Data halls need links between racks that technicians can lay and plug in without terminating fibre on site. The product is a factory-tested twelve-fibre OM4 trunk cable with an equal cassette of six duplex LC ports at each end. Lengths are cut to order. Transmitters must meet receivers, idle ports need dust protection, and opening a cassette must leave a trace.

The technician pushes each cassette into a rack panel from behind. It must hold there, and come out by hand without disturbing its neighbours.

The panel is given. It holds eight cassettes per rack unit, at 110 mm centres across and 22.2 mm up, with no shelves. Each bay is 106.5 mm between webs. Side lips, with faces 102.4 mm apart, stand 2.25 to 16.25 mm above the cassette's underside. Each lip has a window 33 to 41.3 mm behind the front stops, which are 99 mm apart.

| Need | Target or limit |
|---|---|
| Volume | 20,000 trunks a year |
| Ports | IEC 61754-20, 500 matings, at most 0.5 dB each |
| Depth behind front stops | body 130 mm; with stiffened cable exit 210 mm |
| Mass per end, without cable | 120 g |
| Cable load at a cassette | 100 N pull or push |
| Downward load just behind the body | 30 N, stays closed |
| Patch cord load | 50 N either way |
| Release | 15 N per finger; survives 60 N |
| Stored fibre bend radius | 30 mm preferred; never below the fibre's rating |
| Surroundings | −20 to +70 °C, dry; housing flame class V-0 |
| Cost of both ends, without cable | US$60 |

---

Positions are in mm: y runs rearward from the cassette's front face, z up from its underside.

**Fitting between neighbours**

1. **Section.** Nothing supports the cassette above or below, so it takes 22 of the 22.2 mm pitch and hangs by its sides. Rails at floor and cover, 106 wide over both, leave a 14.5 channel for the 14 mm lips.

2. **A funnel, not a box.** A rectangular box would give more room for fibre. But at 110 centres it leaves 4 mm between neighbours, and no finger reaches a side release. The front is full of ports. So the body is straight for 41 mm, then narrows to a 26.5 neck, and the release tabs sit on the slopes. It is 116 long.

3. **Moulded housing.** The shell has about 23,000 mm² of skin. In 0.8 mm steel that is 23,000 × 0.8 × 0.00785 = 144 g, over the limit before anything is fitted. In 2 mm PC-ABS it is about 53 g. The V0 grade meets the flame class and bends well enough for latches to be moulded in. That saves separate springs, which the cost aim favours.

**Twelve ports in 99 mm**

4. **Bought optics.** Standard duplex adapters with zirconia sleeves and behind-the-wall LC connectors carry the loss and mating life. Tooling our own would spend the cost aim on parts already sold. The ferrule spring gives 3.1 N/mm × (6.3 − 5.0 + 0.5) = 5.6 N when mated.

5. **Pitch.** Six adapters at 16.6 span 5 × 16.6 + 14.5 = 97.5 over their flanges, inside the 99 mm between stops. Posts 3.4 wide remain between the 13.2 × 9.6 cut-outs.

6. **A closed front wall.** A wall split between base and cover would let adapters drop in from above, but they could also lift out until the cover is on. The base therefore carries the whole wall. Flanges bear in front and barbs catch behind. Ribs below and above steady the adapters 14 mm back.

**Storing fibre that is never cut to exact length**

7. **Bend radius.** Hand termination needs slack. The boots end at y = 33, and the largest circle between them and the shoulders has a radius of 25 mm. Stretching the body to the 130 limit gives 31 mm, so a 30 mm turn would fit with only 1 mm left for slack to vary. I give up the preferred 30 and use bend-insensitive fibre rated for 15 mm. Each fibre takes one loose turn at about 17 mm or more round a drum, under four tabs. Legs of 195 to 225 mm should fit any port; this is an estimate.

**Holding on, and letting go**

8. **Latch.** Each side wall contains an arm 35 long, 2 thick and 12.9 high, with a 1.5 catch whose square face sits at y = 41. Its root, at y = 20, stops just short of the notch for the cover's key. Taken as a cantilever with a rigid root at 2.4 GPa, the arm moves the catch 0.27 mm per newton at the tab, so 1.5 mm takes about 5.5 N. Stress at the root, where an R2 relief leaves 10.1 of height, is 5.5 × 32.5 / 6.73 = 27 MPa. The real root gives, which lowers the force.

9. **Squeeze stop.** A guard wall behind each tab stops the arm at about 6 degrees and keeps fibres away from it.

10. **Pull.** At 100 N each catch takes 50 N, about 2 mm outside the arm's centre. That turns the arm outward, further into the lip. Root stress is 50 × 2 / 6.73 + 50 / 20.2 = 17 MPa, or 35 MPa if one catch carries everything. Beside the key's notch, where 8.3 of height is left, these become 21 and 42 MPa. The pull also compresses the arm. Standing free, the 21 mm between root and catch would buckle at π² × 2400 × 8.6 / (4 × 21²) = 115 N, little above that 100 N, but the lip's face, 0.2 outside the arm, props it.

**Taking the cable's load away from the glass**

11. **Anchor.** Clamping only the jacket would load a soft plastic, so the aramid yarn is crimped to a turned 6061-T6 anchor. Its hexagonal head bears on a thrust wall over about 37 mm²: 100 / 37 = 2.7 MPa. For a push, its journal bears on a half-ring step of 19 mm²: 5.3 MPa. Epoxy in the anchor's cup fixes the fibres, so jacket shrinkage does not reach the ferrules.

12. **Leverage.** With 30 N at the middle of the crimp ring, 18.5 mm behind the end wall's centre, the head lifts with 30 × 18.5 / 12 = 46 N. Cradle and end wall are 12 apart, and the cover shuts both seats.

13. **Cover.** The latch slots cut both side walls, so the cover must work as the top flange of a beam. Six toes hook into the front wall, four keys in the rim carry shear, and four screws hold the cover down. The screws reach 7.5 mm into their bosses, and their heads sit in wells.

**Making it, at 40,000 cassettes a year**

- Base: injection moulded, with one front slide for the port wall and two side slides for the latches. Walls are 2 mm with 1 degree of draft. Floor windows let steel form the undersides of the drum tabs.
- Cover: injection moulded without slides. Notches in its front edge let steel reach the toes.
- Dust plug: HDPE, multi-cavity moulding.
- Anchor: turned from 11.112 hexagon bar, with the journal kept inside the flats.
- Crimp ring: sawn from half-hard aluminium tube.
- Seal label: die-cut PET film.
- Bought: cable, adapters, connectors, boots, 2.2 × 9.5 thread-forming screws, epoxy, adhesive-lined heat-shrink and cable labels.

**Putting it together**

1. Thread heat-shrink and ring onto the cable, push the anchor's tail into the jacket, crimp, and shrink the sleeve.
2. Slide a tube onto each fibre and pot all twelve in the anchor.
3. Terminate and polish the connectors.
4. Pass each pair out through its cut-out and click it into an adapter. Cross every pair at the second end.
5. Snap the adapters into the base from the front.
6. Lower the anchor into its seats and lay the fibres round the drum.
7. Tuck in the toes, swing the cover down and drive the screws from beneath.
8. Test loss and polarity, then fit two seals across each seam, dust plugs and cable labels.

**Check against the brief**

- Volume: the processes chosen for the made pieces suit it; capacity to terminate and polish 480,000 connectors a year is to be shown.
- Panel fit: met at nominal sizes. The section is 106 × 22, the flanges span 97.5, and the catch face at 41 clears the window's end by 0.3. Height is thin: 0.2 separates stacked cassettes, less than their 0.5 of play on the lips, so a lifted one can touch the one above. Before release the cover's top must come down by over 0.3, and moulding tolerances be added up against the 0.5 left across the bay.
- Ports: bought to IEC 61754-20. Loss and 500 matings to be tested.
- Depth: met. The body is 116 of 130; the heat-shrink ends at 182 of 210.
- Mass: about 90 g estimated (53 shell, 20 optics, the rest ribs, anchor and small parts); to be weighed.
- Cable pull and push: the seats, at up to 5.3 MPa, and the latch roots, at 21 MPa with both catches holding, calculate safe against a yield of about 60; the crimp's grip, the thrust wall's bending and the hold on a single catch are to be tested.
- Downward 30 N: to be tested. This is a weak spot, because the slotted walls make the body limber. With slots 32.2 long I estimate 2 mm of sag at 10 N at the ring. The 35 mm arms need slots of 36.2, and if all the sag is floor and cover bending across them, it grows to 2 × (36.2 / 32.2)³ = 2.8 mm. At 30 N that makes 8.4 mm. Only 3.7 mm separates stacked necks, so one then rests on the next. Deeper ribs on floor and cover must make this stretch at least 8.4 / 3.7 = 2.3 times as stiff, and whether the seam stays closed is still to be worked out.
- Patch cord 50 N: to be tested. A push bears on the flange; a pull bears on two barbs with 2.4 mm² in all, at 21 MPa.
- Release force: about 5.5 N of the 15 allowed, met by calculation. Full withdrawal of the catch is estimated at 1.9 mm and is to be tested. Neighbouring tabs leave only 12 mm between rib tips, which is tight for a finger. The ribs must be cut back; flush with the slope, they would leave 17.
- 60 N squeeze: to be tested. With a 31 mm arm I estimate 60 MPa at the root's round, around the material's yield, which would leave no margin. The arm is therefore 35 long. The stop lets its end move 3.83 mm, and the 60 N acts 2.5 short of that end, so the root takes 3 × 2400 × 8.6 × 3.83 / 35² + 60 × 2.5 / 2 = 269 N·mm. The shorter arm would take 330, so the stress comes to about 60 × 269 / 330 = 49 MPa, 18% below yield, if the root's full 10.1 of height carries it. The notch for the cover's key leaves only 8.3 of wall between itself and the relief. If the stress rises in that measure, it is 49 × 10.1 / 8.3 = 60 MPa and the margin is gone. The front keys must therefore move about 5 mm forward, which gives the height back. The stress must also be checked against the lower yield at 70 °C, and the squeeze test must watch this spot. The longer arm's price is a limberer body, counted in the sag above.
- Bend radius: the preferred 30 mm is missed, which is still to be put to the buyer. The 17 mm used is above the fibre's rating of 15.
- Surroundings: V-0 depends on a grade listed down to the thinnest ribs, about 1 mm, which is to be confirmed; temperature cycling to be tested. The cassette is not sealed, and its floor has openings.
- Dust and tampering: the plugs shield the sleeves but leave the latch slots open. The seals cross the seam, but plain PET can be peeled off whole; to leave a trace, the film must be one that breaks or marks when lifted.
- Cost: not costed; quotes for both ends have yet to be summed against the US$60. Bought optics, moulded-in latches and a two-piece housing serve it.
- Service: a damaged trunk is replaced whole.

design.py (build123d, millimetres) builds the pieces and their assembly, and ends with product, the parts list, where each made piece names the folder of its shop programs. Its other words: bodies: what moves as one, the first standing still; joins: how the copies of a body hold; joints: a tree, each at 0 in the pose drawn; loose: taken away before the rest moves; flexible: thin and springy; stops: copies that meet at the end of a range; springs: their two ends; cables: drawn only; order: each copy with the way it comes from, and how far; show: about six seconds of the product at work; set: formed after fitting; in_place: wound, tied or threaded where it sits; limbs: a latch, tab or flap that bends as part of its piece; yearly: how many are made in a year; spec: the ratings, loads, sizes and flows of such a product; turn: leaves its place by turning; tools: tool points with their payload.

FILE: design.py
"""Twelve-fibre OM4 trunk cable with a six-port duplex LC cassette at each end."""
from functools import cache
from math import asin, atan2, copysign, cos, degrees, pi, radians, sin, sqrt, tan

from build123d import *


# Cassette: ports toward -y, origin at the foot of the front face
WIDTH, LENGTH = 106, 116
HEIGHT = 22
WALL, RIB, RIM, DRAFT, FINE_DRAFT, CORNER_R = 2, 1.3, 16.5, 1, 0.6, 0.5
AXIS = (WALL + RIM) / 2  # height of ports and cable
SIDE, RAIL_L = 51, 41
KNEE_X, KNEE_Y, KNEE_R, SHOULDER = 44, 56, 6, 40
NECK, NECK_R, END_R = 26.5, 22, 1.5
FIELD_X, FIELD_FOOT, FIELD_L, FIELD_R, BAND_L = 50, 43.5, 68, 9, 24.5
BAND_STEP, FIELD_SLOPE, EDGE_R = 0.8, 1.5, 0.8
PORTS, PITCH = 6, 16.6
PORT_X = [(i - (PORTS - 1) / 2) * PITCH for i in range(PORTS)]
NOTCH_W, NOTCH_L = 5, 2.1
PLAY, FIT, CLICK = 0.1, 0.15, 0.25  # small gaps, gap a side between mouldings, room for a catch to drop in

# Panel latch: a cantilever in each side wall
FINGER_RIBS = [(51, 48), (54, 49)]  # y, and x of the tip
LATCH_ROOT, LATCH_END, LATCH_SLOT, LATCH_TOP, LATCH_ANGLE = 20, 55, 1.2, RIM - 0.4, 6
LATCH_RELIEF_R = 2  # round end of the slot at the arm's root
CATCH_H, CATCH_RAMP = 1.5, 5  # the bent arm draws the catch in by 1.9
GUARD_Y, GUARD_L, GUARD_T, FLOOR_RIB_X, FLOOR_RIB_END = 50.5, 9.5, 1.6, 40.2, 49  # wall between the arm and the fibres, and the rib that runs on from it

# Cover: toes hold its front, screws its middle and neck, and keys make it the top flange of a closed box
TOE_Z, TOE_H, TOE_REACH = 18.2, 1.5, 1.2
KEYS, KEY_L, KEY_H, KEY_FLANK = [(SIDE, 15), (NECK / 2, 97)], 7, 2.2, 15  # outer face of the wall, and y
DRUM_SCREW, NECK_SCREW = (8.5, 61), (8.5, 111)
SCREWS = [(s * x, y) for x, y in (DRUM_SCREW, NECK_SCREW) for s in (-1, 1)]
SCREW_D, SCREW_L, SCREW_HEAD, SCREW_HEAD_H, SCREW_Z = 2.2, 9.5, 4.2, 1.8, 7
BOSS_D, PILOT_D, PILOT_TOP, WELL_D, WELL_BOSS_D = 4.7, 1.8, 17.1, 4.6, 7.2
BOSS_Z = SCREW_Z + WALL
SEAT_RIB_Y, BUTTRESS_H = 14, 13

# Slack store: each fibre takes one loose turn round a drum, so that any leg from 195 to 225 long fits any port
FIBRE_D, FIBRE_R = 0.9, 17  # fan-out tube, and its bend on the drum; the bend-insensitive OM4 fibre is rated for 15
DRUM_Y, DRUM_R, TAB_W, TAB_L, TAB_Z = 64.5, FIBRE_R - FIBRE_D / 2, 4, 7.5, 15
FAN_Y, GUIDE_X, GUIDE_R, GUIDE_ANGLE = 100, 23, 20, 40
SLACK = (-6.5, -5)  # how far the turn lies off the drum

# Duplex LC adapter, bought to IEC 61754-20: origin in the optical plane, mouth toward -y
FLANGE_W, FLANGE_T = 14.5, 1.5
DUPLEX, PORT, PORT_R, CATCH_PLANE, LEAD_IN = 6.25, 4.69, 0.3, 9.9, 0.25
SHELL_W, SHELL_L, SHELL_LOW, SHELL_TOP, SHELL_FLOOR, FLANGE_H = 12.9, 13, -3.2, 6.1, 1, 11
EAR_SLOT, ROOT_SLOT, LEVER_SLOT, LEDGE_Z, SLOT_Z, WINDOW_Y = 4.5, 3.4, 2.65, 2.65, 3.85, 5
STUB_D, STUB_L, STUB_BORE, STUB_MOUTH = 2.9, 4.05, 1.75, 1.4
SPLIT_D, SPLIT_L, SPLIT_GAP = 1.62, 6.8, 0.2
BARB, BARB_L, BARB_H = 0.55, 2.5, 3
TONGUE_ROOT, TONGUE_L, TONGUE_SLOT = 1.5, 9, 0.5  # the spring that carries each barb
SHELL_MID = (SHELL_LOW + SHELL_TOP) / 2
OPTICAL_Y, SEAT_Z = SHELL_L - FLANGE_T, AXIS + SHELL_LOW - FIT

# Dust plug: origin on the adapter's face
DUST_W, DUST_T, DUST_L, DUST_BORE, DUST_SLIT, DUST_LIP = 12, 1.1, 10.5, 3.1, 1.2, 8.5
DUST_GRIP, PIP_Y, PIP_L, PIP_W = 0.15, 8, 4, 1.2  # 3 N draw it out

# Behind-the-wall LC plug, bought to IEC 61754-20: origin at the nose, fibre toward +y
FRAME, FRAME_R, FRAME_L, NOSE_BORE, NOSE_L, CATCH = 4.47, 0.4, 13.7, 3.1, 3.4, 8.6
ROOT_W, EAR_W, LEVER_W, ROOT_Z, BEAM_Y, BEAM_T, BEAM_ANGLE, LEVER_END = 3.25, 4.3, 2.3, 3.4, 2.8, 0.7, 12, 13
FERRULE_D, FERRULE_OUT, FERRULE_L, FERRULE_TRAVEL = 1.249, 1.8, 4.9, 1
HUB_AF, HUB_D, SEAT_Y, SPRING_Y = 2.54, 1.7, 4.2, 5.7
SPRING_D, SPRING_WIRE, SPRING_COILS, SPRING_L, SPRING_FREE = 2.7, 0.4, 6, 5, 6.3
CAP_Y = SPRING_Y + SPRING_L
CAP_HEAD, CAP_BORE, CAP_BARB, CAP_BARB_W, CAP_CATCH, NIPPLE_D, NIPPLE_L = 1, 1.1, 0.35, 1.2, 12.5, 2.4, 2.5
SLIT_W, SLIT_Y = 1.2, 5.8
BOOT_D, BOOT_TIP, BOOT_L, BOOT_GRIP, NIPPLE_BARB = 4, 2.4, 5, 0.3, 0.2
PLUG_Y = OPTICAL_Y + CATCH_PLANE - CATCH
BOOT_Y = FRAME_L + CLICK + CAP_HEAD

# Cable entry: origin at the end of the neck
CABLE_D, SHRINK_WALL, SHRINK_L, COLLAR_L, RING_L = 6, 0.85, 66, 9, 17
HEAD_AF, HEAD_L, HEAD_Y, SEAT_T = 11.112, 4, -10, 1.6  # HEAD_Y is the head's thrust face
WAIST_D, JOURNAL_D, JOURNAL_L, COLLAR_D, SPIGOT_L, EASE = 8, 10.8, 2.3, 9, 9, 0.3
JACKET_BORE, LOOSE_TUBE_D, ANCHOR_BORE, CUP_D, CUP_L = 4.4, 2.6, 3, 4.8, 12
ANCHOR_FRONT, ANCHOR_END = HEAD_Y - HEAD_L, COLLAR_L + RING_L + 1
CRADLE_Y, THRUST_Y = LENGTH + ANCHOR_FRONT + 1, LENGTH + HEAD_Y + SEAT_T / 2
PUSH_Y = LENGTH - JOURNAL_L - CLICK  # face that the journal's shoulder meets when the cable is pushed in
TUBE_D, TUBE_WALL = 7.938, 0.7  # the crimp ring before crimping
JACKET_GRIP = 5.6  # the ring's bore where it squeezes the jacket onto the anchor's tail
RING_D, RING_TAIL = (sqrt(bore**2 + 4 * TUBE_WALL * (TUBE_D - TUBE_WALL)) for bore in (CABLE_D, JACKET_GRIP))

FILM, SEAL_W, SEAL_TOP, SEAL_FROM_KNEE, WRAP_L = 0.08, 20, 8.5, 16, 26
SEAL_SIDE, WRAP_TURNS = 16, 2  # down the wall, and round the jacket
SPREAD, WRAP_X, WRAP_Y, WRAP_LEAN = 153.5, 147.5, 307, 19
COIL_X, COIL_Y, COIL_PITCH, TURNS = -1.5, 270, 6.1, 4
COIL_R, COIL_OVAL, COIL_EGG, COIL_TILT = 123.5, 5, 1, 5
CROSSING = 55  # degrees over which the inner end passes beneath the turns


def slope(angle):
    return tan(radians(angle))


def both_sides(half):
    return [*half, *[(-x, y) for x, y in reversed(half)]]


def round_corners(sketch, corners):
    for (x, y), radius in corners:
        fillet([v for v in sketch.vertices() if abs(abs(v.X) - x) + abs(v.Y - y) < 1e-3], radius)


def outline(front=0, inset=0):
    """Plan of the funnel at its rim."""
    knee, throat, end = (KNEE_X, KNEE_Y), (NECK / 2, KNEE_Y + (KNEE_X - NECK / 2) * slope(SHOULDER)), (NECK / 2, LENGTH)
    with BuildSketch() as plan:
        Polygon(*both_sides([(SIDE, front), (SIDE, RAIL_L), knee, throat, end]), align=None)
        round_corners(plan, [(knee, KNEE_R), (throat, NECK_R), (end, END_R)])
        if inset:
            offset(amount=-inset, kind=Kind.INTERSECTION)
    return plan.sketch


def rails():
    """Plan of the guide rails, with their lead-in."""
    with BuildSketch() as plan:
        Polygon(*both_sides([(SIDE, 0), (WIDTH / 2, WIDTH / 2 - SIDE), (WIDTH / 2, RAIL_L)]), align=None)
    return plan.sketch


def field(front=0, inset=0):
    """Plan of the cover's raised field."""
    corner, foot = (FIELD_X, RAIL_L), (FIELD_FOOT, RAIL_L)
    crest = (FIELD_FOOT - (FIELD_L - RAIL_L) / slope(SHOULDER), FIELD_L)
    with BuildSketch() as plan:
        Polygon(*both_sides([(FIELD_X, front), corner, foot, crest]), align=None)
        round_corners(plan, [(corner, END_R), (foot, FIELD_R), (crest, FIELD_R)])
        if inset:
            offset(amount=-inset, kind=Kind.INTERSECTION)
    return plan.sketch


def drafted(plan, root, tip, draft=DRAFT):
    """A plan drawn from the height of its root to that of its tip, narrowing as it goes."""
    with BuildPart() as solid:
        with BuildSketch(Plane.XY.offset(root)):
            add(plan)
        extrude(amount=tip - root, taper=draft)
    return solid.part


def rib(w, l, x, y, root, tip):
    with BuildSketch() as plan:
        with Locations((x, y)):
            Rectangle(w, l)
    return drafted(plan.sketch, root, tip, FINE_DRAFT)


def across(y):
    """Sketch plane (x, z) at y; a positive extrusion runs toward -y."""
    return Plane.XZ.offset(-y)


def on_shoulder(side):
    """Middle of a shoulder's outer edge, with x pointing out of the wall."""
    along = Vector(-side * cos(radians(SHOULDER)), sin(radians(SHOULDER)))
    return Pos(Vector(side * KNEE_X, KNEE_Y) + along * SEAL_FROM_KNEE) * Rot(Z=90 - side * SHOULDER)


SIDES = (-1, 1)


def posts(places, d, root, tip):
    """Drafted bosses, or the pins that core their holes."""
    with BuildPart() as post:
        with BuildSketch(Plane.XY.offset(root)):
            with Locations(places):
                Circle(d / 2)
        extrude(amount=tip - root, taper=FINE_DRAFT)
    return post.part


def guards():
    """A wall behind each finger tab, tied to the shoulder and parallel to the squeezed arm: it stops the arm, and holds the fibres off it."""
    slant, hinge = atan2(SIDE - KNEE_X, KNEE_Y - RAIL_L), Pos(SIDE - WALL / 2, LATCH_ROOT)
    tab = Pos(SIDE - (GUARD_Y - RAIL_L) * tan(slant), GUARD_Y) * Rot(Z=degrees(slant))
    gap = WALL + (RIM - WALL) * slope(DRAFT) + FIT
    with BuildSketch() as plan:
        with Locations(hinge * Rot(Z=LATCH_ANGLE) * hinge.inverse() * tab * Pos(-gap)):
            Polygon((0, 0), (0, GUARD_L), (2 * gap, GUARD_L), (2 * gap, GUARD_L + GUARD_T), (-GUARD_T, GUARD_L + GUARD_T), (-GUARD_T, 0), align=None)
    with BuildPart() as walls:
        add(drafted(plan.sketch, WALL, RIM, FINE_DRAFT))
        add(drafted(outline(inset=WALL / 2), RIM, 0), mode=Mode.INTERSECT)
        add(rib(RIB, FLOOR_RIB_END - SEAT_RIB_Y, FLOOR_RIB_X, (FLOOR_RIB_END + SEAT_RIB_Y) / 2, WALL, SEAT_Z))
        mirror(about=Plane.YZ)
    return walls.part


def keys(play=0):
    """Teeth under the cover's edge; with play, their notches in the base's walls."""
    half, low = KEY_L / 2 + play, RIM - KEY_H - play
    foot = half - (RIM - low) * slope(KEY_FLANK)
    with BuildPart() as teeth:
        for x, y in KEYS:
            with BuildSketch(Plane.YZ.offset(x - WALL / 2)):
                with Locations((y, 0)):
                    Polygon(*both_sides([(foot, low), (half, RIM)]), align=None)
            extrude(amount=WALL / 2 - PLAY + 2 * play, both=True)
        mirror(about=Plane.YZ)
    return teeth.part


def tab_places():
    return [Pos(Y=DRUM_Y) * place for place in PolarLocations(DRUM_R + TAB_L / 2, 4)]


def underside_holes():
    """Wells and holes for the screws, and a window under each of the drum's tabs."""
    with BuildPart() as holes:
        add([posts(SCREWS, WELL_D, 0, SCREW_Z), posts(SCREWS, SCREW_D + CLICK, SCREW_Z, BOSS_Z)])
        with Locations(tab_places()):
            add(rib(TAB_L + 0.8, TAB_W + 0.8, 0, 0, 0, TAB_Z))
    return holes.part


def seat(w, y, length, head=False):
    """An open slot in which a round of the anchor lies, or its hexagon."""
    half = w / 2 + PLAY
    with BuildPart() as slot:
        with BuildSketch(across(y)):
            with Locations((0, AXIS)):
                if head:
                    RegularPolygon(half, 6, major_radius=False, rotation=30)
                else:
                    Circle(half)
            Polygon(*both_sides([(half, AXIS), (half + (RIM - AXIS) * slope(FINE_DRAFT), RIM)]), align=None)
        extrude(amount=-length)
    return slot.part


def anchor_seats():
    return [seat(HEAD_AF, CRADLE_Y - RIB, 2 * RIB, head=True), seat(WAIST_D, THRUST_Y - RIB, -HEAD_Y), seat(JOURNAL_D, PUSH_Y, 2 * JOURNAL_L)]


@cache
def base_body():
    return drafted(outline(front=-WALL), RIM, 0)


@cache
def base_room():
    with BuildPart() as room:
        add(drafted(outline(inset=WALL), RIM, WALL))
        fillet(room.faces().sort_by(Axis.Z)[0].edges(), CORNER_R)
    return room.part


@cache
def make_base():
    arm_low = WALL + LATCH_SLOT
    with BuildPart() as base:
        add(base_body())
        fillet(base.faces().sort_by(Axis.Z)[0].edges(), EDGE_R)
        add(drafted(rails(), WALL, 0))
        add(base_room(), mode=Mode.SUBTRACT)
        # front wall, rising under the cover
        add(rib(2 * (FIELD_X - WALL - 2 * PLAY), 2 * WALL, 0, 0, RIM, HEIGHT - WALL))
        split(bisect_by=Plane.XZ, keep=Keep.BOTTOM)
        with BuildSketch(across(WALL + 0.5)):
            with Locations([(x, AXIS + SHELL_MID) for x in PORT_X]):  # duplex LC adapter cut-outs, 13.2 x 9.6
                Rectangle(SHELL_W + 2 * FIT, SHELL_TOP - SHELL_LOW + 2 * FIT)
            with Locations([(x, TOE_Z - TOE_H / 2) for x in PORT_X]):  # windows for the cover's toes
                Rectangle(NOTCH_W, TOE_H + 2 * CLICK)
        extrude(amount=2 * WALL, mode=Mode.SUBTRACT)
        add(keys(FIT), mode=Mode.SUBTRACT)  # notches for the cover's keys
        # slot that frees each latch arm
        with BuildSketch(Plane.YZ):
            slot_end = LATCH_END + LATCH_SLOT
            Polygon((LATCH_ROOT, WALL), (slot_end, WALL), (slot_end, RIM), (LATCH_ROOT, RIM), (LATCH_ROOT, LATCH_TOP),
                    (LATCH_END, LATCH_TOP), (LATCH_END, arm_low), (LATCH_ROOT, arm_low), align=None)
            with Locations((LATCH_ROOT, WALL + LATCH_RELIEF_R)):
                Circle(LATCH_RELIEF_R)
        extrude(amount=WIDTH, both=True, mode=Mode.SUBTRACT)
        # catch between the rails, and finger ribs
        with BuildSketch(Plane.XY.offset(arm_low)):
            Polygon((SIDE - 0.5, RAIL_L - CATCH_RAMP - 2), (SIDE + CATCH_H, RAIL_L - 1), (SIDE + CATCH_H, RAIL_L), (SIDE - 0.5, RAIL_L), align=None)
            for y, tip in FINGER_RIBS:
                root = SIDE - (SIDE - KNEE_X) * (y - RAIL_L) / (KNEE_Y - RAIL_L) - 1
                Polygon((root, y - 0.9), (tip, y - 0.45), (tip, y + 0.45), (root, y + 0.9), align=None)
            mirror(about=Plane.YZ)
        extrude(amount=LATCH_TOP - arm_low)
        add(guards())
        # seat for the adapters, and a buttress behind each post of the front wall
        add(rib(2 * SIDE - WALL, RIB, 0, SEAT_RIB_Y, WALL, SEAT_Z))
        for x in PORT_X[1:]:
            add(rib(RIB, SEAT_RIB_Y - WALL / 2, x - PITCH / 2, (SEAT_RIB_Y + WALL / 2) / 2, WALL, BUTTRESS_H))
        # drum, tabs that hold the fibres down, and guides that lead them to it
        with BuildSketch(Plane.XY.offset(WALL)):
            with Locations((0, DRUM_Y)):
                Circle(DRUM_R)
                Circle(DRUM_R - RIB - PLAY, mode=Mode.SUBTRACT)
        extrude(amount=TAB_Z + RIB - WALL, taper=FINE_DRAFT)
        with Locations(tab_places()):
            add(rib(TAB_L + RIB / 2, TAB_W, -RIB / 4, 0, TAB_Z, TAB_Z + RIB))
        with BuildSketch(Plane.XY.offset(WALL)):
            SlotArc(Edge.make_circle(GUIDE_R - RIB / 2, Plane((GUIDE_X, FAN_Y)), 180, 180 + GUIDE_ANGLE), RIB)
            mirror(about=Plane.YZ)
        extrude(amount=TAB_Z + RIB - WALL, taper=FINE_DRAFT)
        # cradle and thrust wall for the anchor's head, a step for its journal, and bosses for the screws
        add([rib(NECK - WALL, SEAT_T, 0, y, WALL, RIM) for y in (CRADLE_Y, THRUST_Y)])
        add(rib(2 * NECK_SCREW[0], 2 * RIB, 0, PUSH_Y, WALL, BOSS_Z))
        add([rib(WELL_BOSS_D, WELL_BOSS_D + RIB, x, y, WALL, BOSS_Z) for x, y in SCREWS[2:]])
        add(posts(SCREWS[:2], WELL_BOSS_D, WALL, BOSS_Z))
        add([*anchor_seats(), underside_holes()], mode=Mode.SUBTRACT)
    return base.part


@cache
def cover_room():
    with BuildPart() as room:
        add(drafted(field(front=-2 * WALL, inset=WALL), RIM, HEIGHT - WALL))
        with BuildSketch(Plane.YZ):
            low = HEIGHT - WALL - BAND_STEP
            Polygon((BAND_L - WALL, HEIGHT - WALL), (BAND_L, low), (FIELD_L, low - (FIELD_L - BAND_L) * slope(FIELD_SLOPE)), (FIELD_L, HEIGHT - WALL), align=None)
        extrude(amount=WIDTH, both=True, mode=Mode.SUBTRACT)
    return room.part


def toe():
    """Hangs behind the front wall, and is tucked into its window before the cover is swung down."""
    low, back, tip = TOE_Z - TOE_H, NOTCH_L + RIB / 2, WALL - TOE_REACH
    with BuildPart() as tab:
        add(rib(NOTCH_W, RIB, 0, back, HEIGHT - WALL, low))
        with BuildSketch(Plane.YZ):
            Polygon((back, low), (back, TOE_Z), (tip, TOE_Z), (tip, TOE_Z - TOE_H / 2), (NOTCH_L, low), align=None)
        extrude(amount=NOTCH_W / 2 - 0.3, both=True)
    return tab.part


@cache
def make_cover():
    with BuildPart() as plate:
        add(drafted(outline() + rails(), RIM, RIM + WALL))
        fillet(plate.faces().sort_by(Axis.Z)[-1].edges(), EDGE_R)
    with BuildPart() as hump:  # falls toward the neck from a step behind the front band
        add(drafted(field(), RIM, HEIGHT))
        split(bisect_by=Plane((0, BAND_L, HEIGHT - BAND_STEP), z_dir=(0, slope(FIELD_SLOPE), 1)), keep=Keep.BOTTOM)
        fillet([e for e in hump.faces().sort_by(Axis.Z)[-1].edges() if e.center().Y > 1], EDGE_R)
        split(bisect_by=across(BAND_L - 1), keep=Keep.BOTTOM)
    with BuildPart() as band:
        with BuildSketch(Plane.XY.offset(RIM)):
            Rectangle(2 * FIELD_X, BAND_L, align=(Align.CENTER, Align.MIN))
        extrude(amount=HEIGHT - RIM, taper=DRAFT)
        fillet([e for e in band.edges().group_by(Axis.Z)[-1] if e.center().Y > 1], EDGE_R - PLAY)
    under = HEIGHT - WALL
    with BuildPart() as cover:
        add([plate.part, hump.part, band.part])
        add(cover_room(), mode=Mode.SUBTRACT)
        # six toes that hook into the front wall, each under a notch
        with Locations([(x, 0) for x in PORT_X]):
            add(toe())
        with BuildSketch(Plane.XY.offset(under)):
            with Locations([(x, 0) for x in PORT_X]):
                Rectangle(NOTCH_W, 2 * NOTCH_L)
        extrude(amount=WALL, mode=Mode.SUBTRACT)
        # keys, and the rib that holds the adapters down
        add(keys())
        add(rib(2 * (FIELD_X - WALL - 1.5), RIB, 0, SEAT_RIB_Y, under, AXIS + SHELL_TOP + FIT))
        # bosses for the screws
        for places, rise in ((SCREWS[:2], WALL), (SCREWS[2:], 0)):
            add(posts(places, BOSS_D, RIM + rise, BOSS_Z))
            add(posts(places, PILOT_D, BOSS_Z, PILOT_TOP + rise), mode=Mode.SUBTRACT)
        # tongues that shut the slots over the anchor's head and journal
        add(rib(HEAD_AF - WALL, SEAT_T, 0, CRADLE_Y, RIM, AXIS + 4.5))
        add(rib(JOURNAL_D, WALL - 2 * CLICK, 0, LENGTH - WALL / 2, RIM, AXIS + 3))
        with BuildSketch(across(CRADLE_Y + RIB)):
            with Locations((0, AXIS)):
                RegularPolygon(HEAD_AF / 2 + PLAY, 6, major_radius=False, rotation=30)
        extrude(amount=2 * RIB, mode=Mode.SUBTRACT)
        with BuildSketch(across(LENGTH)):
            with Locations((0, AXIS)):
                Circle(JOURNAL_D / 2 + PLAY)
        extrude(amount=WALL, mode=Mode.SUBTRACT)
    return cover.part


def duplex(z=0):
    return Locations([(s * DUPLEX / 2, z) for s in SIDES])

@cache
def make_rear_shell():
    """Half of a duplex LC adapter."""
    stub, bore, mouth, sleeve = STUB_D / 2, STUB_BORE / 2, STUB_MOUTH / 2, SPLIT_L / 2 + FIT
    with BuildPart() as shell:
        with BuildSketch(across(0)):
            with Locations((0, SHELL_MID)):
                Rectangle(SHELL_W, SHELL_TOP - SHELL_LOW)
            with duplex():
                Circle(bore, mode=Mode.SUBTRACT)
        extrude(amount=SHELL_L)
        with BuildSketch(across(-SHELL_L)):
            with duplex():
                RectangleRounded(PORT, PORT, PORT_R)
        extrude(amount=SHELL_FLOOR - SHELL_L, mode=Mode.SUBTRACT)
        chamfer([edge for port in shell.faces().sort_by(Axis.Y)[0].inner_wires() for edge in port.edges()], LEAD_IN)
        for width, low, top, start, end in (
            (ROOT_SLOT, 0, ROOT_Z + 0.2, SHELL_L, 2.1),  # keyway for the latch's root, between two ledges that roof the plug's frame
            (EAR_SLOT, LEDGE_Z, SLOT_Z, SHELL_L, WINDOW_Y),  # channel that presses the ears down
            (LEVER_SLOT, 0, SHELL_TOP, SHELL_L, WINDOW_Y),  # slot for the lever
            (EAR_SLOT, LEDGE_Z, SHELL_TOP, CATCH_PLANE, WINDOW_Y),  # window in which the ears rise and catch
        ):
            with BuildSketch(across(-start)):
                with duplex(low):
                    Rectangle(width, top - low, align=(Align.CENTER, Align.MIN))
            extrude(amount=end - start, mode=Mode.SUBTRACT)
        # holders for the split sleeves, with lead-ins for the plug's nose and ferrule
        with duplex():
            add(turned([(bore, 0), (bore, -sleeve), (mouth, -sleeve), (mouth, LEAD_IN - STUB_L), (mouth + LEAD_IN, -STUB_L),
                        (stub - LEAD_IN, -STUB_L), (stub, 2 * LEAD_IN - STUB_L), (stub, 0)]))
    return shell.part

@cache
def make_front_shell():
    side, catch = SHELL_W / 2, WALL + 0.45 - OPTICAL_Y
    with BuildPart() as shell:
        add(make_rear_shell())
        with BuildSketch(across(-OPTICAL_Y)):
            with Locations((0, SHELL_MID)):
                Rectangle(FLANGE_W, FLANGE_H)
                Rectangle(SHELL_W, SHELL_TOP - SHELL_LOW, mode=Mode.SUBTRACT)
        extrude(amount=FLANGE_T)
        # a slot frees a tongue in each side wall: it bends into the empty port, and a mated plug keeps it from giving
        with BuildSketch(*[Plane.YZ.offset(s * side) for s in SIDES]):
            with Locations((-TONGUE_ROOT, 0)):
                Rectangle(TONGUE_L + TONGUE_SLOT, BARB_H + 2 * TONGUE_SLOT, align=(Align.MAX, Align.CENTER))
                Rectangle(TONGUE_L, BARB_H, align=(Align.MAX, Align.CENTER), mode=Mode.SUBTRACT)
        extrude(amount=side - (DUPLEX + PORT) / 2 + PLAY, both=True, mode=Mode.SUBTRACT)
        # its barb snaps behind the base's front wall, and its tip stays in the cut-out
        with BuildSketch():
            Polygon((side, catch), (side + BARB, catch), (side + BARB, catch + 0.3), (side, catch + BARB_L), align=None)
            mirror(about=Plane.YZ)
        extrude(amount=BARB_H / 2, both=True)
    return shell.part


def make_split_sleeve():
    with BuildPart() as sleeve:
        with BuildSketch(across(0)):
            Circle(SPLIT_D / 2)
            Circle(FERRULE_D / 2, mode=Mode.SUBTRACT)
            Rectangle(SPLIT_GAP, SPLIT_D, align=(Align.CENTER, Align.MIN), mode=Mode.SUBTRACT)
        extrude(amount=SPLIT_L / 2, both=True)
    return sleeve.part


def make_dust_plug():
    """Two slit cups that close over the sleeve holders and spring their pips against the ports; a stiff lip pulls them out."""
    cup, pip = PORT - PLAY, (PORT + DUST_GRIP) / 2
    with BuildPart() as plug:
        with BuildSketch(across(0)):
            with duplex():
                RectangleRounded(cup, cup, 1.2)
        extrude(amount=-DUST_L, taper=FINE_DRAFT)
        with BuildSketch():
            with duplex():
                Polygon(*both_sides([(cup / 2 - 0.2, PIP_Y - PIP_L / 2), (pip, PIP_Y - 0.5), (pip, PIP_Y + 0.5), (cup / 2 - 0.2, PIP_Y + PIP_L / 2)]), align=None)
        extrude(amount=PIP_W / 2, both=True)
        with BuildSketch(across(DUST_L)):
            with duplex():
                Circle(DUST_BORE / 2)
                Rectangle(DUST_SLIT, PORT, align=(Align.CENTER, Align.MAX))
        extrude(amount=DUST_L, taper=FINE_DRAFT, mode=Mode.SUBTRACT)
        with BuildSketch(across(0)):
            with Locations((0, -DUST_LIP)):
                RectangleRounded(DUST_W, DUST_LIP + PORT / 2 + 0.5, 1, align=(Align.CENTER, Align.MIN))
        extrude(amount=DUST_T)
    return plug.part


def beam_z(y):
    """Top of the plug's latch."""
    return ROOT_Z + (y - BEAM_Y) * slope(BEAM_ANGLE)


@cache
def make_plug_housing():
    def beam(end):
        return [(1.2, FRAME / 2), (BEAM_Y, FRAME / 2), (BEAM_Y, ROOT_Z - BEAM_T), (end, beam_z(end) - BEAM_T), (end, beam_z(end)), (BEAM_Y, ROOT_Z), (1.6, ROOT_Z), (1.2, ROOT_Z - 0.4)]

    ear, nub = CATCH - 2.3, LEVER_END - 1
    with BuildPart() as housing:
        with BuildSketch(across(0)):
            RectangleRounded(FRAME, FRAME, FRAME_R)
        extrude(amount=-FRAME_L)
        chamfer(housing.edges().group_by(Axis.Y)[0], 0.2)
        # latch: root, lever, finger nub and ears
        for width, profile in (
            (ROOT_W, beam(CATCH)),
            (LEVER_W, beam(LEVER_END)),
            (LEVER_W, [(nub, beam_z(nub)), (LEVER_END, beam_z(LEVER_END)), (LEVER_END, SHELL_TOP), (nub + 0.3, SHELL_TOP)]),
            (EAR_W, [(ear, beam_z(ear) - BEAM_T), (CATCH, beam_z(CATCH) - BEAM_T), (CATCH, beam_z(CATCH)), (ear + 1.2, beam_z(ear + 1.2)), (ear, beam_z(ear) - BEAM_T + 0.25)]),
        ):
            with BuildSketch(Plane.YZ):
                Polygon(*profile, align=None)
            extrude(amount=width / 2, both=True)
        # nose bore, seat, hexagon pocket and spring chamber
        for d, start, end in ((NOSE_BORE, 0, NOSE_L), (HUB_D + 0.2, NOSE_L, SEAT_Y), (NOSE_BORE, SPRING_Y - PLAY, FRAME_L)):
            with BuildSketch(across(end)):
                Circle(d / 2)
            extrude(amount=end - start, mode=Mode.SUBTRACT)
        chamfer(housing.faces().sort_by(Axis.Y)[0].inner_wires()[0].edges(), 0.15)
        with BuildSketch(across(SPRING_Y)):
            RegularPolygon(NOSE_BORE / 2 - 0.005, 6)
        extrude(amount=SPRING_Y - SEAT_Y, mode=Mode.SUBTRACT)
        # slit that lets the tail spread, and windows for the cap's barbs
        with Locations((0, SLIT_Y, 0)):
            Box(SLIT_W, FRAME_L, FRAME, align=(Align.CENTER, Align.MIN, Align.CENTER), mode=Mode.SUBTRACT)
        with BuildSketch(Plane.YZ):
            with Locations((CAP_CATCH, 0)):
                Rectangle(1.5, CAP_BARB_W + 0.2, align=(Align.MAX, Align.CENTER))
        extrude(amount=FRAME, both=True, mode=Mode.SUBTRACT)
    return housing.part


def make_ferrule():
    """Zirconia ferrule, pressed into its hexagonal steel flange; the fibre's bore is left off."""
    with BuildPart() as ferrule:
        with BuildSketch(across(-FERRULE_OUT)):
            Circle(FERRULE_D / 2)
        extrude(amount=-FERRULE_L)
        chamfer(ferrule.edges().sort_by(Axis.Y)[0], 0.2)
        with BuildSketch(across(FERRULE_L - FERRULE_OUT)):
            Circle(HUB_D / 2)
        extrude(amount=FERRULE_L - FERRULE_OUT - (CAP_Y - FERRULE_TRAVEL))
        with BuildSketch(across(SPRING_Y)):
            RegularPolygon(HUB_AF / 2, 6, major_radius=False)
        extrude(amount=SPRING_Y - SEAT_Y)
    return ferrule.part


def make_spring():
    with BuildPart() as spring:
        with BuildSketch():
            Circle(SPRING_D / 2)
            Circle(SPRING_D / 2 - SPRING_WIRE, mode=Mode.SUBTRACT)
        extrude(amount=SPRING_L)
    return spring.part


def make_plug_cap():
    r, nipple, end = NOSE_BORE / 2, NIPPLE_D / 2, BOOT_Y + NIPPLE_L
    with BuildPart() as cap:
        with BuildSketch(across(BOOT_Y)):
            Circle(r - PLAY / 2)
        extrude(amount=BOOT_Y - CAP_Y)
        with BuildSketch(across(BOOT_Y)):
            RectangleRounded(FRAME, FRAME, FRAME_R)
        extrude(amount=CAP_HEAD)
        # barbed nipple for the boot
        add(turned([(0, BOOT_Y), (nipple, BOOT_Y), (nipple, end - 1.2), (nipple + NIPPLE_BARB, end - 1.2), (nipple, end), (0, end)]))
        with BuildSketch():
            Polygon(*both_sides([(r - 0.2, CAP_CATCH - 1.4), (r + CAP_BARB, CAP_CATCH - 0.3), (r + CAP_BARB, CAP_CATCH)]), align=None)
        extrude(amount=CAP_BARB_W / 2, both=True)
        with BuildSketch(across(CAP_Y)):
            Circle(CAP_BORE / 2)
        extrude(amount=CAP_Y - end, mode=Mode.SUBTRACT)
    return cap.part


def turned(profile):
    """A profile of (radius, y) revolved about y."""
    with BuildPart() as body:
        with BuildSketch():
            Polygon(*profile, align=None)
        revolve(axis=Axis.Y)
    return body.part


def make_boot():
    grip, bore, cuff = (NIPPLE_D - BOOT_GRIP) / 2, CAP_BORE / 2, NIPPLE_L + 0.2
    return turned([(grip, 0), (BOOT_D / 2, 0), (BOOT_D / 2 - 0.1, cuff + 0.5), (BOOT_TIP / 2, BOOT_L), (bore, BOOT_L), (bore, cuff + 0.6), (grip, cuff)])


def make_anchor():
    """Hexagon head, waist, journal, collar, a knurled spigot for the yarn, and a tail that runs on inside the jacket."""
    waist, journal, collar, spigot, tail, bore, cup = (d / 2 for d in (WAIST_D, JOURNAL_D, COLLAR_D, CABLE_D, JACKET_BORE, ANCHOR_BORE, CUP_D))
    step, floor = COLLAR_L + SPIGOT_L, ANCHOR_FRONT + CUP_L
    with BuildPart() as anchor:
        with BuildSketch(across(HEAD_Y)):
            RegularPolygon(HEAD_AF / 2, 6, major_radius=False, rotation=30)
        extrude(amount=HEAD_L)
        add(turned([(0, HEAD_Y), (waist, HEAD_Y), (waist, -JOURNAL_L), (journal, -JOURNAL_L), (journal, 0), (collar, 0), (collar, COLLAR_L - EASE), (collar - EASE, COLLAR_L),
                    (spigot, COLLAR_L), (spigot, step - EASE), (spigot - EASE, step), (tail, step), (tail, ANCHOR_END - EASE), (tail - EASE, ANCHOR_END), (0, ANCHOR_END)]))
        # cup for the potting, and passage for the cable's loose tube
        add(turned([(0, ANCHOR_FRONT), (cup + EASE, ANCHOR_FRONT), (cup, ANCHOR_FRONT + EASE), (cup, floor), (bore, floor + (cup - bore) * slope(31)),
                    (bore, ANCHOR_END - EASE / 2), (bore + EASE / 2, ANCHOR_END), (0, ANCHOR_END)]), mode=Mode.SUBTRACT)
    return anchor.part


def make_potting():
    """Epoxy that fixes the twelve fibres and their fan-out tubes in the anchor's cup."""
    with BuildPart() as potting:
        with BuildSketch(across(ANCHOR_FRONT + CUP_L)):
            Circle(CUP_D / 2 - 0.02)
            RectangleRounded(4 * FIBRE_D, 3 * FIBRE_D, FIBRE_D / 2, mode=Mode.SUBTRACT)
        extrude(amount=CUP_L - EASE)
    return potting.part


def make_screw():
    """Thread-forming pan head screw; its cross recess is left off."""
    with BuildPart() as screw:
        with BuildSketch(Plane.XZ):
            Polygon((0, -SCREW_L), (0.2, -SCREW_L), (SCREW_D / 2, 0.8 * SCREW_D - SCREW_L), (SCREW_D / 2, 0), (SCREW_HEAD / 2, 0),
                    (SCREW_HEAD / 2, 0.6 * SCREW_HEAD_H), (SCREW_HEAD / 3, SCREW_HEAD_H), (0, SCREW_HEAD_H), align=None)
        revolve(axis=Axis.Z)
    return screw.part


def make_crimp_ring():
    """Crimped on the knurled spigot, and tighter on the jacket behind it; the yarn under it is left off."""
    step = SPIGOT_L + 1
    return turned([(RING_D / 2, 0), (RING_D / 2, SPIGOT_L), (RING_TAIL / 2, step), (RING_TAIL / 2, RING_L),
                   (JACKET_GRIP / 2, RING_L), (JACKET_GRIP / 2, step), (CABLE_D / 2, SPIGOT_L), (CABLE_D / 2, 0)])


def make_heat_shrink():
    """As shrunk over collar, crimp ring and jacket; it is threaded on wide, before the ring."""
    collar, ring, cable, ring_end = COLLAR_D / 2 + 0.02, RING_D / 2 + 0.02, CABLE_D / 2, COLLAR_L + RING_L
    inside = [(collar, 0), (collar, COLLAR_L), (ring, COLLAR_L + 1), (ring, ring_end), (cable, ring_end + 1), (cable, SHRINK_L)]
    return turned([*[(r + SHRINK_WALL, y + 0.4 * (0 < y < SHRINK_L)) for r, y in inside], *reversed(inside)])


def make_seal():
    """A label folded over the shoulder's edge; origin at that edge, on the cover's top."""
    lean = SEAL_SIDE * slope(DRAFT)
    with BuildPart() as seal:
        with BuildSketch(Plane.XZ) as section:
            Polygon((-SEAL_TOP, 0), (0, 0), (-lean, -SEAL_SIDE), (FILM - lean, -SEAL_SIDE), (FILM, FILM), (-SEAL_TOP, FILM), align=None)
            round_corners(section, [((0, 0), EDGE_R), ((FILM, FILM), EDGE_R + FILM)])
        extrude(amount=SEAL_W / 2, both=True)
    return seal.part


def make_cable_label():
    """Its clear tail wraps on over the printed part and sticks to it; the turns are drawn as one tube."""
    with BuildPart() as label:
        with BuildSketch(across(0)):
            Circle(CABLE_D / 2 + WRAP_TURNS * FILM)
            Circle(CABLE_D / 2, mode=Mode.SUBTRACT)
        extrude(amount=WRAP_L / 2, both=True)
    return label.part


ENDS = [s * SPREAD for s in SIDES]
ADAPTERS = [end + x for end in ENDS for x in PORT_X]
PLUGS = [x + s * DUPLEX / 2 for x in ADAPTERS for s in SIDES]
LEAD_Z = CABLE_D / 2 + WRAP_TURNS * FILM

if __name__ == "__main__":
    base, cover, front_shell, rear_shell = make_base(), make_cover(), make_front_shell(), make_rear_shell()
    split_sleeve, dust_plug, housing, ferrule = make_split_sleeve(), make_dust_plug(), make_plug_housing(), make_ferrule()
    spring, cap, boot, anchor, ring = make_spring(), make_plug_cap(), make_boot(), make_anchor(), make_crimp_ring()
    potting, screw, heat_shrink, seal, label = make_potting(), make_screw(), make_heat_shrink(), make_seal(), make_cable_label()
    assembly = Compound(children=[
        *[Pos(x, 0, 0) * base for x in ENDS],  # Base
        *[Pos(x, 0, 0) * cover for x in ENDS],  # Cover
        *[Pos(end + x, y, SCREW_Z) * Rot(X=180) * screw for end in ENDS for x, y in SCREWS],  # Cover screw
        *[Pos(x, OPTICAL_Y, AXIS) * front_shell for x in ADAPTERS],  # Adapter front shell
        *[Pos(x, OPTICAL_Y, AXIS) * Rot(Z=180) * rear_shell for x in ADAPTERS],  # Adapter rear shell
        *[Pos(x, OPTICAL_Y, AXIS) * split_sleeve for x in PLUGS],  # Split sleeve
        *[Pos(x, -FLANGE_T, AXIS) * dust_plug for x in ADAPTERS],  # Dust plug
        *[Pos(x, PLUG_Y, AXIS) * housing for x in PLUGS],  # Plug housing
        *[Pos(x, PLUG_Y, AXIS) * ferrule for x in PLUGS],  # Ferrule
        *[Pos(x, PLUG_Y + SPRING_Y, AXIS) * Rot(X=-90) * spring for x in PLUGS],  # Ferrule spring
        *[Pos(x, PLUG_Y, AXIS) * cap for x in PLUGS],  # Plug cap
        *[Pos(x, PLUG_Y + BOOT_Y, AXIS) * boot for x in PLUGS],  # Boot
        *[Pos(x, LENGTH, AXIS) * anchor for x in ENDS],  # Anchor
        *[Pos(x, LENGTH, AXIS) * potting for x in ENDS],  # Potting
        *[Pos(x, LENGTH + COLLAR_L, AXIS) * ring for x in ENDS],  # Crimp ring
        *[Pos(x, LENGTH, AXIS) * heat_shrink for x in ENDS],  # Heat-shrink sleeve
        *[Pos(x, 0, RIM + WALL) * on_shoulder(s) * Pos(X=WALL * slope(DRAFT)) * seal for x in ENDS for s in SIDES],  # Seal label
        *[Pos(COIL_X + s * WRAP_X, WRAP_Y, LEAD_Z) * Rot(Z=s * WRAP_LEAN) * label for s in SIDES],  # Cable label
    ])


def lead(s):
    """The trunk from an anchor, through its label, toward the coil."""
    way = Vector(-s * sin(radians(WRAP_LEAN)), cos(radians(WRAP_LEAN)))
    wrap = Vector(COIL_X + s * WRAP_X, WRAP_Y, LEAD_Z)
    return [((s * SPREAD, LENGTH + COLLAR_L + SPIGOT_L, AXIS), Vector(0, 1)), ((s * SPREAD, LENGTH + SHRINK_L, AXIS), Vector(0, 1)),
            ((COIL_X + s * (SPREAD + 4), 245, LEAD_Z + 2), Vector(0, 1, -0.08)), (wrap - way * WRAP_L / 2, way), (wrap + way * WRAP_L / 2, way)]


def smooth(t):
    return (1 - cos(pi * min(max(t, 0), 1))) / 2


def along(points):
    return [(p, after - before) for before, p, after in zip(points, points[1:], points[2:])]


def coil():
    """A flat spiral; at the far side each turn steps inward, over the end that runs out beneath."""
    points = []
    for angle in range(30, 360 * TURNS + 151, 15):
        turn, at = divmod(angle, 360)
        step = smooth((at - 90) / CROSSING + 0.5)
        lift = min(max(2 - abs(at - 90) / 30, 0), 1)
        lane, z = (TURNS * step, 0) if turn == TURNS else (TURNS - turn - step, CABLE_D * lift)
        a = radians(at)
        r = COIL_R + COIL_OVAL * cos(2 * radians(at - COIL_TILT)) - COIL_EGG * sin(3 * a) + lane * COIL_PITCH
        points.append(Vector(COIL_X + r * cos(a), COIL_Y + r * sin(a), LEAD_Z + z))
    return along(points)


@cache
def route(n):
    """To the nth plug right of the middle: along the guide, once round the drum with some slack, and out to the boot."""
    lane, row = divmod(n, 3)
    x0, x1, y1, r = (lane + 0.5) * FIBRE_D, PORT_X[PORTS // 2 + n // 2] + SIDES[n % 2] * DUPLEX / 2, PLUG_Y + BOOT_Y + BOOT_L, -FIBRE_R - lane * FIBRE_D
    drum, last = Vector(0, DRUM_Y), FIBRE_R if x1 < FIBRE_R else -FIBRE_R
    bends = [(Vector(GUIDE_X, FAN_Y), GUIDE_X - x0), (drum, r), (drum + SLACK, r), (drum, r), (Vector(x1 + last, y1), last)]  # a negative radius turns clockwise
    spans = [(b - a, rb - ra) for (a, ra), (b, rb) in zip(bends, bends[1:])]
    headings = [-90, *[degrees(atan2(d.Y, d.X) - asin(step / d.length)) for d, step in spans], -90]
    arcs = [CenterArc(centre, abs(radius), start - copysign(90, radius), (end - start) % copysign(360, radius))
            for (centre, radius), start, end in zip(bends, headings, headings[1:])]
    plan = Wire([arcs[0], *[edge for a, b in zip(arcs, arcs[1:]) for edge in (Line(a @ 1, b @ 0), b)]], sequenced=True)
    return [plan @ (k / 100) for k in range(101)], (1 - row) * FIBRE_D


def fibre(i):
    """From the potting to plug i. The right six turn clockwise below the axis, the left six the other way above it, each turn a tier nearer to it."""
    end, x = ENDS[i // (2 * PORTS)], PLUGS[i]
    s, n = (1, i % PORTS) if x > end else (-1, PORTS - 1 - i % PORTS)
    (plan, row), tier, down, points = route(n), 3 * FIBRE_D, Vector(0, -1), []
    for percent, p in enumerate(plan):
        enter, turn, leave = (smooth((percent - start) / span) for start, span in ((0, 14), (35, 30), (86, 14)))
        points.append(Vector(end + s * p.X, p.Y, AXIS + s * (row + tier * (turn - 1.5 * enter)) * (1 - leave)))
    first = points[0]
    path = [((first.X, LENGTH + ANCHOR_FRONT + CUP_L, first.Z), down), (first, down), *along(points)[1::3], (points[-1], down)]
    return [*[["trunk", p, way.normalized()] for p, way in path], [f"ferrule {i + 1}", (x, PLUG_Y + CAP_Y - FERRULE_TRAVEL, AXIS), down]]


def copies(name, numbers):
    return [f"{name}-{n}" for n in numbers]


ENDS_N, ADAPTERS_N, PLUGS_N = (range(1, len(places) + 1) for places in (ENDS, ADAPTERS, PLUGS))
LATCH_X = KNEE_X - WALL - 2 * CLICK  # between the arm's tip and its guard
LATCHES = [(f"latch {n}{letter}", n, s) for n in ENDS_N for letter, s in zip("ab", SIDES)]
FIBRE_COLOURS = "blue orange green brown grey white red black yellow violet pink cyan".split()
FRONT, REAR, UP = [0, -1, 0], [0, 1, 0], [0, 0, 1]
ADAPTER = "duplex LC adapter with zirconia sleeves and side snaps, IEC 61754-20"
CONNECTOR = "behind-the-wall LC connector for 0.9 multimode fibre, IEC 61754-20"
AQUA, BLACK = "#62c3cf plastic", "#303134 plastic"
CERAMIC = "white plastic"

product = {
    "name": "OM4 LC cassette trunk cable",
    "yearly": 20000,
    "pieces": {
        "Base": {"folder": "base", "material": "PC-ABS V0", "finish": BLACK},
        "Cover": {"folder": "cover", "material": "PC-ABS V0", "finish": BLACK},
        "Cover screw": {"bought": f"TAPPING {SCREW_D}x{SCREW_L}"},
        "Adapter front shell": {"bought": ADAPTER, "material": "PEI", "finish": AQUA, "grams": 1.1},
        "Adapter rear shell": {"bought": ADAPTER, "material": "PEI", "finish": AQUA, "grams": 1},
        "Split sleeve": {"bought": ADAPTER, "material": "zirconia ceramic", "finish": CERAMIC, "grams": 0.03},
        "Dust plug": {"folder": "dust_plug", "material": "HDPE", "finish": "#a8e2e8 plastic", "flexible": True},
        "Plug housing": {"bought": CONNECTOR, "material": "PEI", "finish": AQUA, "grams": 0.25},
        "Ferrule": {"bought": CONNECTOR, "material": "zirconia ceramic", "finish": CERAMIC, "grams": 0.2},  # its flange is stainless steel
        "Ferrule spring": {"bought": f"LC ferrule spring, wire {SPRING_WIRE}, outer {SPRING_D}, {SPRING_COILS} coils, free length {SPRING_FREE}, 3.1 N/mm", "material": "stainless steel 304", "finish": "stainless steel", "grams": 0.06},
        "Plug cap": {"bought": CONNECTOR, "material": "PEI", "finish": AQUA, "grams": 0.06},
        "Boot": {"bought": "LC short boot for 0.9 fibre", "material": "TPE", "finish": "white plastic", "grams": 0.05},
        "Anchor": {"folder": "anchor", "material": "aluminium 6061-T6", "finish": "aluminium"},
        "Potting": {"bought": "two-part epoxy resin", "material": "epoxy resin", "finish": "#c98a2b plastic", "grams": 0.15},
        "Crimp ring": {"folder": "crimp_ring", "material": "aluminium 3003-H14", "finish": "aluminium", "set": True},
        "Heat-shrink sleeve": {"bought": "adhesive-lined heat-shrink tube 12/4 x 66", "material": "polyolefin", "finish": BLACK, "grams": 1.5},
        "Seal label": {"folder": "seal_label", "material": "PET", "finish": "white plastic"},
        "Cable label": {"bought": "self-laminating cable label 26 x 40", "material": "vinyl film", "finish": "white plastic", "grams": 0.1},
    },
    "bodies": {"trunk": ["Base-1"], **{f"ferrule {n}": [f"Ferrule-{n}"] for n in PLUGS_N}, **{f"dust plug {n}": [f"Dust plug-{n}"] for n in ADAPTERS_N}},

    "joins": [
        *[[f"Adapter front shell-{n}", f"Base-{(n - 1) // PORTS + 1}", "snap"] for n in ADAPTERS_N],
        *[[f"Adapter rear shell-{n}", f"Adapter front shell-{n}", "weld"] for n in ADAPTERS_N],  # as the adapter is sold
        *[[f"Plug housing-{n}", f"Adapter rear shell-{(n + 1) // 2}", "snap"] for n in PLUGS_N],
        *[[f"Plug cap-{n}", f"Plug housing-{n}", "snap"] for n in PLUGS_N],
        *[[f"Boot-{n}", f"Plug cap-{n}", "press"] for n in PLUGS_N],
        *[[f"Potting-{n}", f"Anchor-{n}", "glue"] for n in ENDS_N],
        *[[f"Crimp ring-{n}", f"Anchor-{n}", "crimp"] for n in ENDS_N],  # the cable's yarn lies between the two
        *[[f"Heat-shrink sleeve-{n}", f"Anchor-{n}", "glue"] for n in ENDS_N],  # its lining also sticks to ring and jacket
        *[[f"Seal label-{2 * n - k}", f"{piece}-{n}", "glue"] for n in ENDS_N for k in (0, 1) for piece in ("Cover", "Base")],
    ],
    "joints": [
        *[{"name": f"retreat {n}", "type": "slide", "on": "trunk", "moves": f"ferrule {n}", "at": [x, PLUG_Y + SEAT_Y, AXIS], "axis": REAR, "range": [0, FERRULE_TRAVEL]} for n, x in zip(PLUGS_N, PLUGS)],
        *[{"name": f"uncap {n}", "type": "slide", "on": "trunk", "moves": f"dust plug {n}", "at": [x, 0, AXIS], "axis": FRONT, "range": [0, 20], "loose": True} for n, x in zip(ADAPTERS_N, ADAPTERS)],
    ],
    "limbs": [{"name": name, "of": f"Base-{n}", "box": [[min(s * LATCH_X, s * WIDTH / 2), LATCH_ROOT, WALL + LATCH_SLOT / 2], [max(s * LATCH_X, s * WIDTH / 2), LATCH_END + LATCH_SLOT / 2, RIM]],
               "at": [ENDS[n - 1] + s * (SIDE - WALL / 2), LATCH_ROOT, AXIS], "axis": [0, 0, s], "range": [0, LATCH_ANGLE]} for name, n, s in LATCHES],

    "stops": [
        *[{"joint": f"retreat {n}", "at": at, "between": [f"Ferrule-{n}", f"{piece}-{n}"]} for n in PLUGS_N for at, piece in ((0, "Plug housing"), (FERRULE_TRAVEL, "Plug cap"))],
        *[{"joint": name, "at": LATCH_ANGLE, "between": [name, f"Base-{n}"]} for name, n, s in LATCHES],
    ],
    "springs": [{"copy": f"Ferrule spring-{n}", "from": [f"ferrule {n}", [x, PLUG_Y + SPRING_Y, AXIS]], "to": ["trunk", [x, PLUG_Y + CAP_Y, AXIS]]} for n, x in zip(PLUGS_N, PLUGS)],
    "cables": [
        {"d": CABLE_D, "finish": AQUA, "through": [["trunk", p, way.normalized()] for p, way in [*lead(1), *coil(), *[(p, -way) for p, way in reversed(lead(-1))]]]},
        *[{"d": LOOSE_TUBE_D, "finish": "white plastic", "through": [["trunk", (x, LENGTH + y, AXIS), FRONT] for y in (ANCHOR_END, ANCHOR_FRONT + CUP_L)]} for x in ENDS],
        *[{"d": FIBRE_D, "finish": f"{FIBRE_COLOURS[(n - 1) % 12 ^ (n > 12)]} plastic", "through": fibre(n - 1)} for n in PLUGS_N],  # each pair is crossed at the second end
    ],
    "order": [
        *[{"group": f"adapter {n}", "steps": [
            {"put": [f"Adapter front shell-{n}"]},
            {"put": copies("Split sleeve", (2 * n - 1, 2 * n)), "from": REAR, "travel": 8},
            {"put": [f"Adapter rear shell-{n}"], "from": REAR, "travel": 8}]} for n in ADAPTERS_N],
        *[{"group": f"cable end {n}", "steps": [
            {"put": [f"Anchor-{n}"]},
            *[{"put": [f"{piece}-{n}"], "from": REAR, "travel": 30} for piece in ("Crimp ring", "Heat-shrink sleeve")],
            {"put": [f"Potting-{n}"], "in_place": "poured"}]} for n in ENDS_N],
        *[{"group": f"plug {n}", "steps": [
            {"put": [f"Plug housing-{n}"]},
            *[{"put": [f"{piece}-{n}"], "from": REAR, "travel": 18} for piece in ("Ferrule", "Ferrule spring", "Plug cap", "Boot")]]} for n in PLUGS_N],
        # each pair of plugs is passed out through its cut-out, and clicked into the adapter in front of the base
        *[{"group": f"port {n}", "steps": [
            {"put": [f"@adapter {n}"]},
            *[{"put": [f"@plug {k}"], "from": REAR, "travel": 15} for k in (2 * n - 1, 2 * n)]]} for n in ADAPTERS_N],
        {"put": copies("Base", ENDS_N)},
        *[{"put": [f"@port {n}"], "from": FRONT, "travel": 36} for n in ADAPTERS_N],
        *[{"put": [f"@cable end {n}"], "from": UP, "travel": 20} for n in ENDS_N],
        *[{"put": [f"Cover-{n}"], "turn": {"at": [x, 0, HEIGHT - WALL], "axis": [1, 0, 0], "angle": 7.5}, "path": [[0, 2, 0.3], [0, 0, 20]]} for n, x in zip(ENDS_N, ENDS)],
        {"put": copies("Cover screw", range(1, len(ENDS) * len(SCREWS) + 1)), "from": [0, 0, -1], "travel": 18},
        *[{"put": copies("Seal label", (k, k + 2)), "from": [s * sin(radians(SHOULDER)), cos(radians(SHOULDER)), 1], "travel": 15} for k, s in zip((1, 2), SIDES)],
        {"put": copies("Dust plug", ADAPTERS_N), "from": FRONT, "travel": 14},
        {"put": copies("Cable label", ENDS_N), "in_place": "wound"},
    ],
    "show": [
        {"move": {name: LATCH_ANGLE for name, n, s in LATCHES}, "seconds": 0.8},
        {"move": {name: 0 for name, n, s in LATCHES}, "seconds": 0.6},
        {"move": {f"uncap {n}": 20 for n in ADAPTERS_N}, "seconds": 1.6},
        {"move": {f"retreat {n}": 0.5 for n in PLUGS_N}, "seconds": 0.7},
        {"move": {f"retreat {n}": 0 for n in PLUGS_N}, "seconds": 0.7},
        {"move": {f"uncap {n}": 0 for n in ADAPTERS_N}, "seconds": 1.6},
    ],
    "spec": {
        "mates": [["Adapter front shell-1", "LC adapter"], ["Plug housing-1", "LC plug"]],
        "swap": {"pull": REAR, "grip": "Base-1", "release": "latch 1a", "tools": False},  # latch 1b is squeezed with it
        "loads": [
            {"on": "Anchor-1", "newtons": 100, "way": REAR},  # pull on the trunk
            {"on": "Anchor-1", "newtons": 100, "way": FRONT},  # the cassette shoved home by its sleeve
            {"on": "Crimp ring-1", "newtons": 30, "way": [0, 0, -1]},  # the trunk dressed downward
            {"on": "Adapter front shell-3", "newtons": 50, "way": FRONT},  # pull on a patch cord
            {"on": "Adapter front shell-4", "newtons": 50, "way": REAR},  # a plug pushed home hard
            {"joint": "latch 1a", "newtons": 60},  # a full squeeze
        ],
    },
}
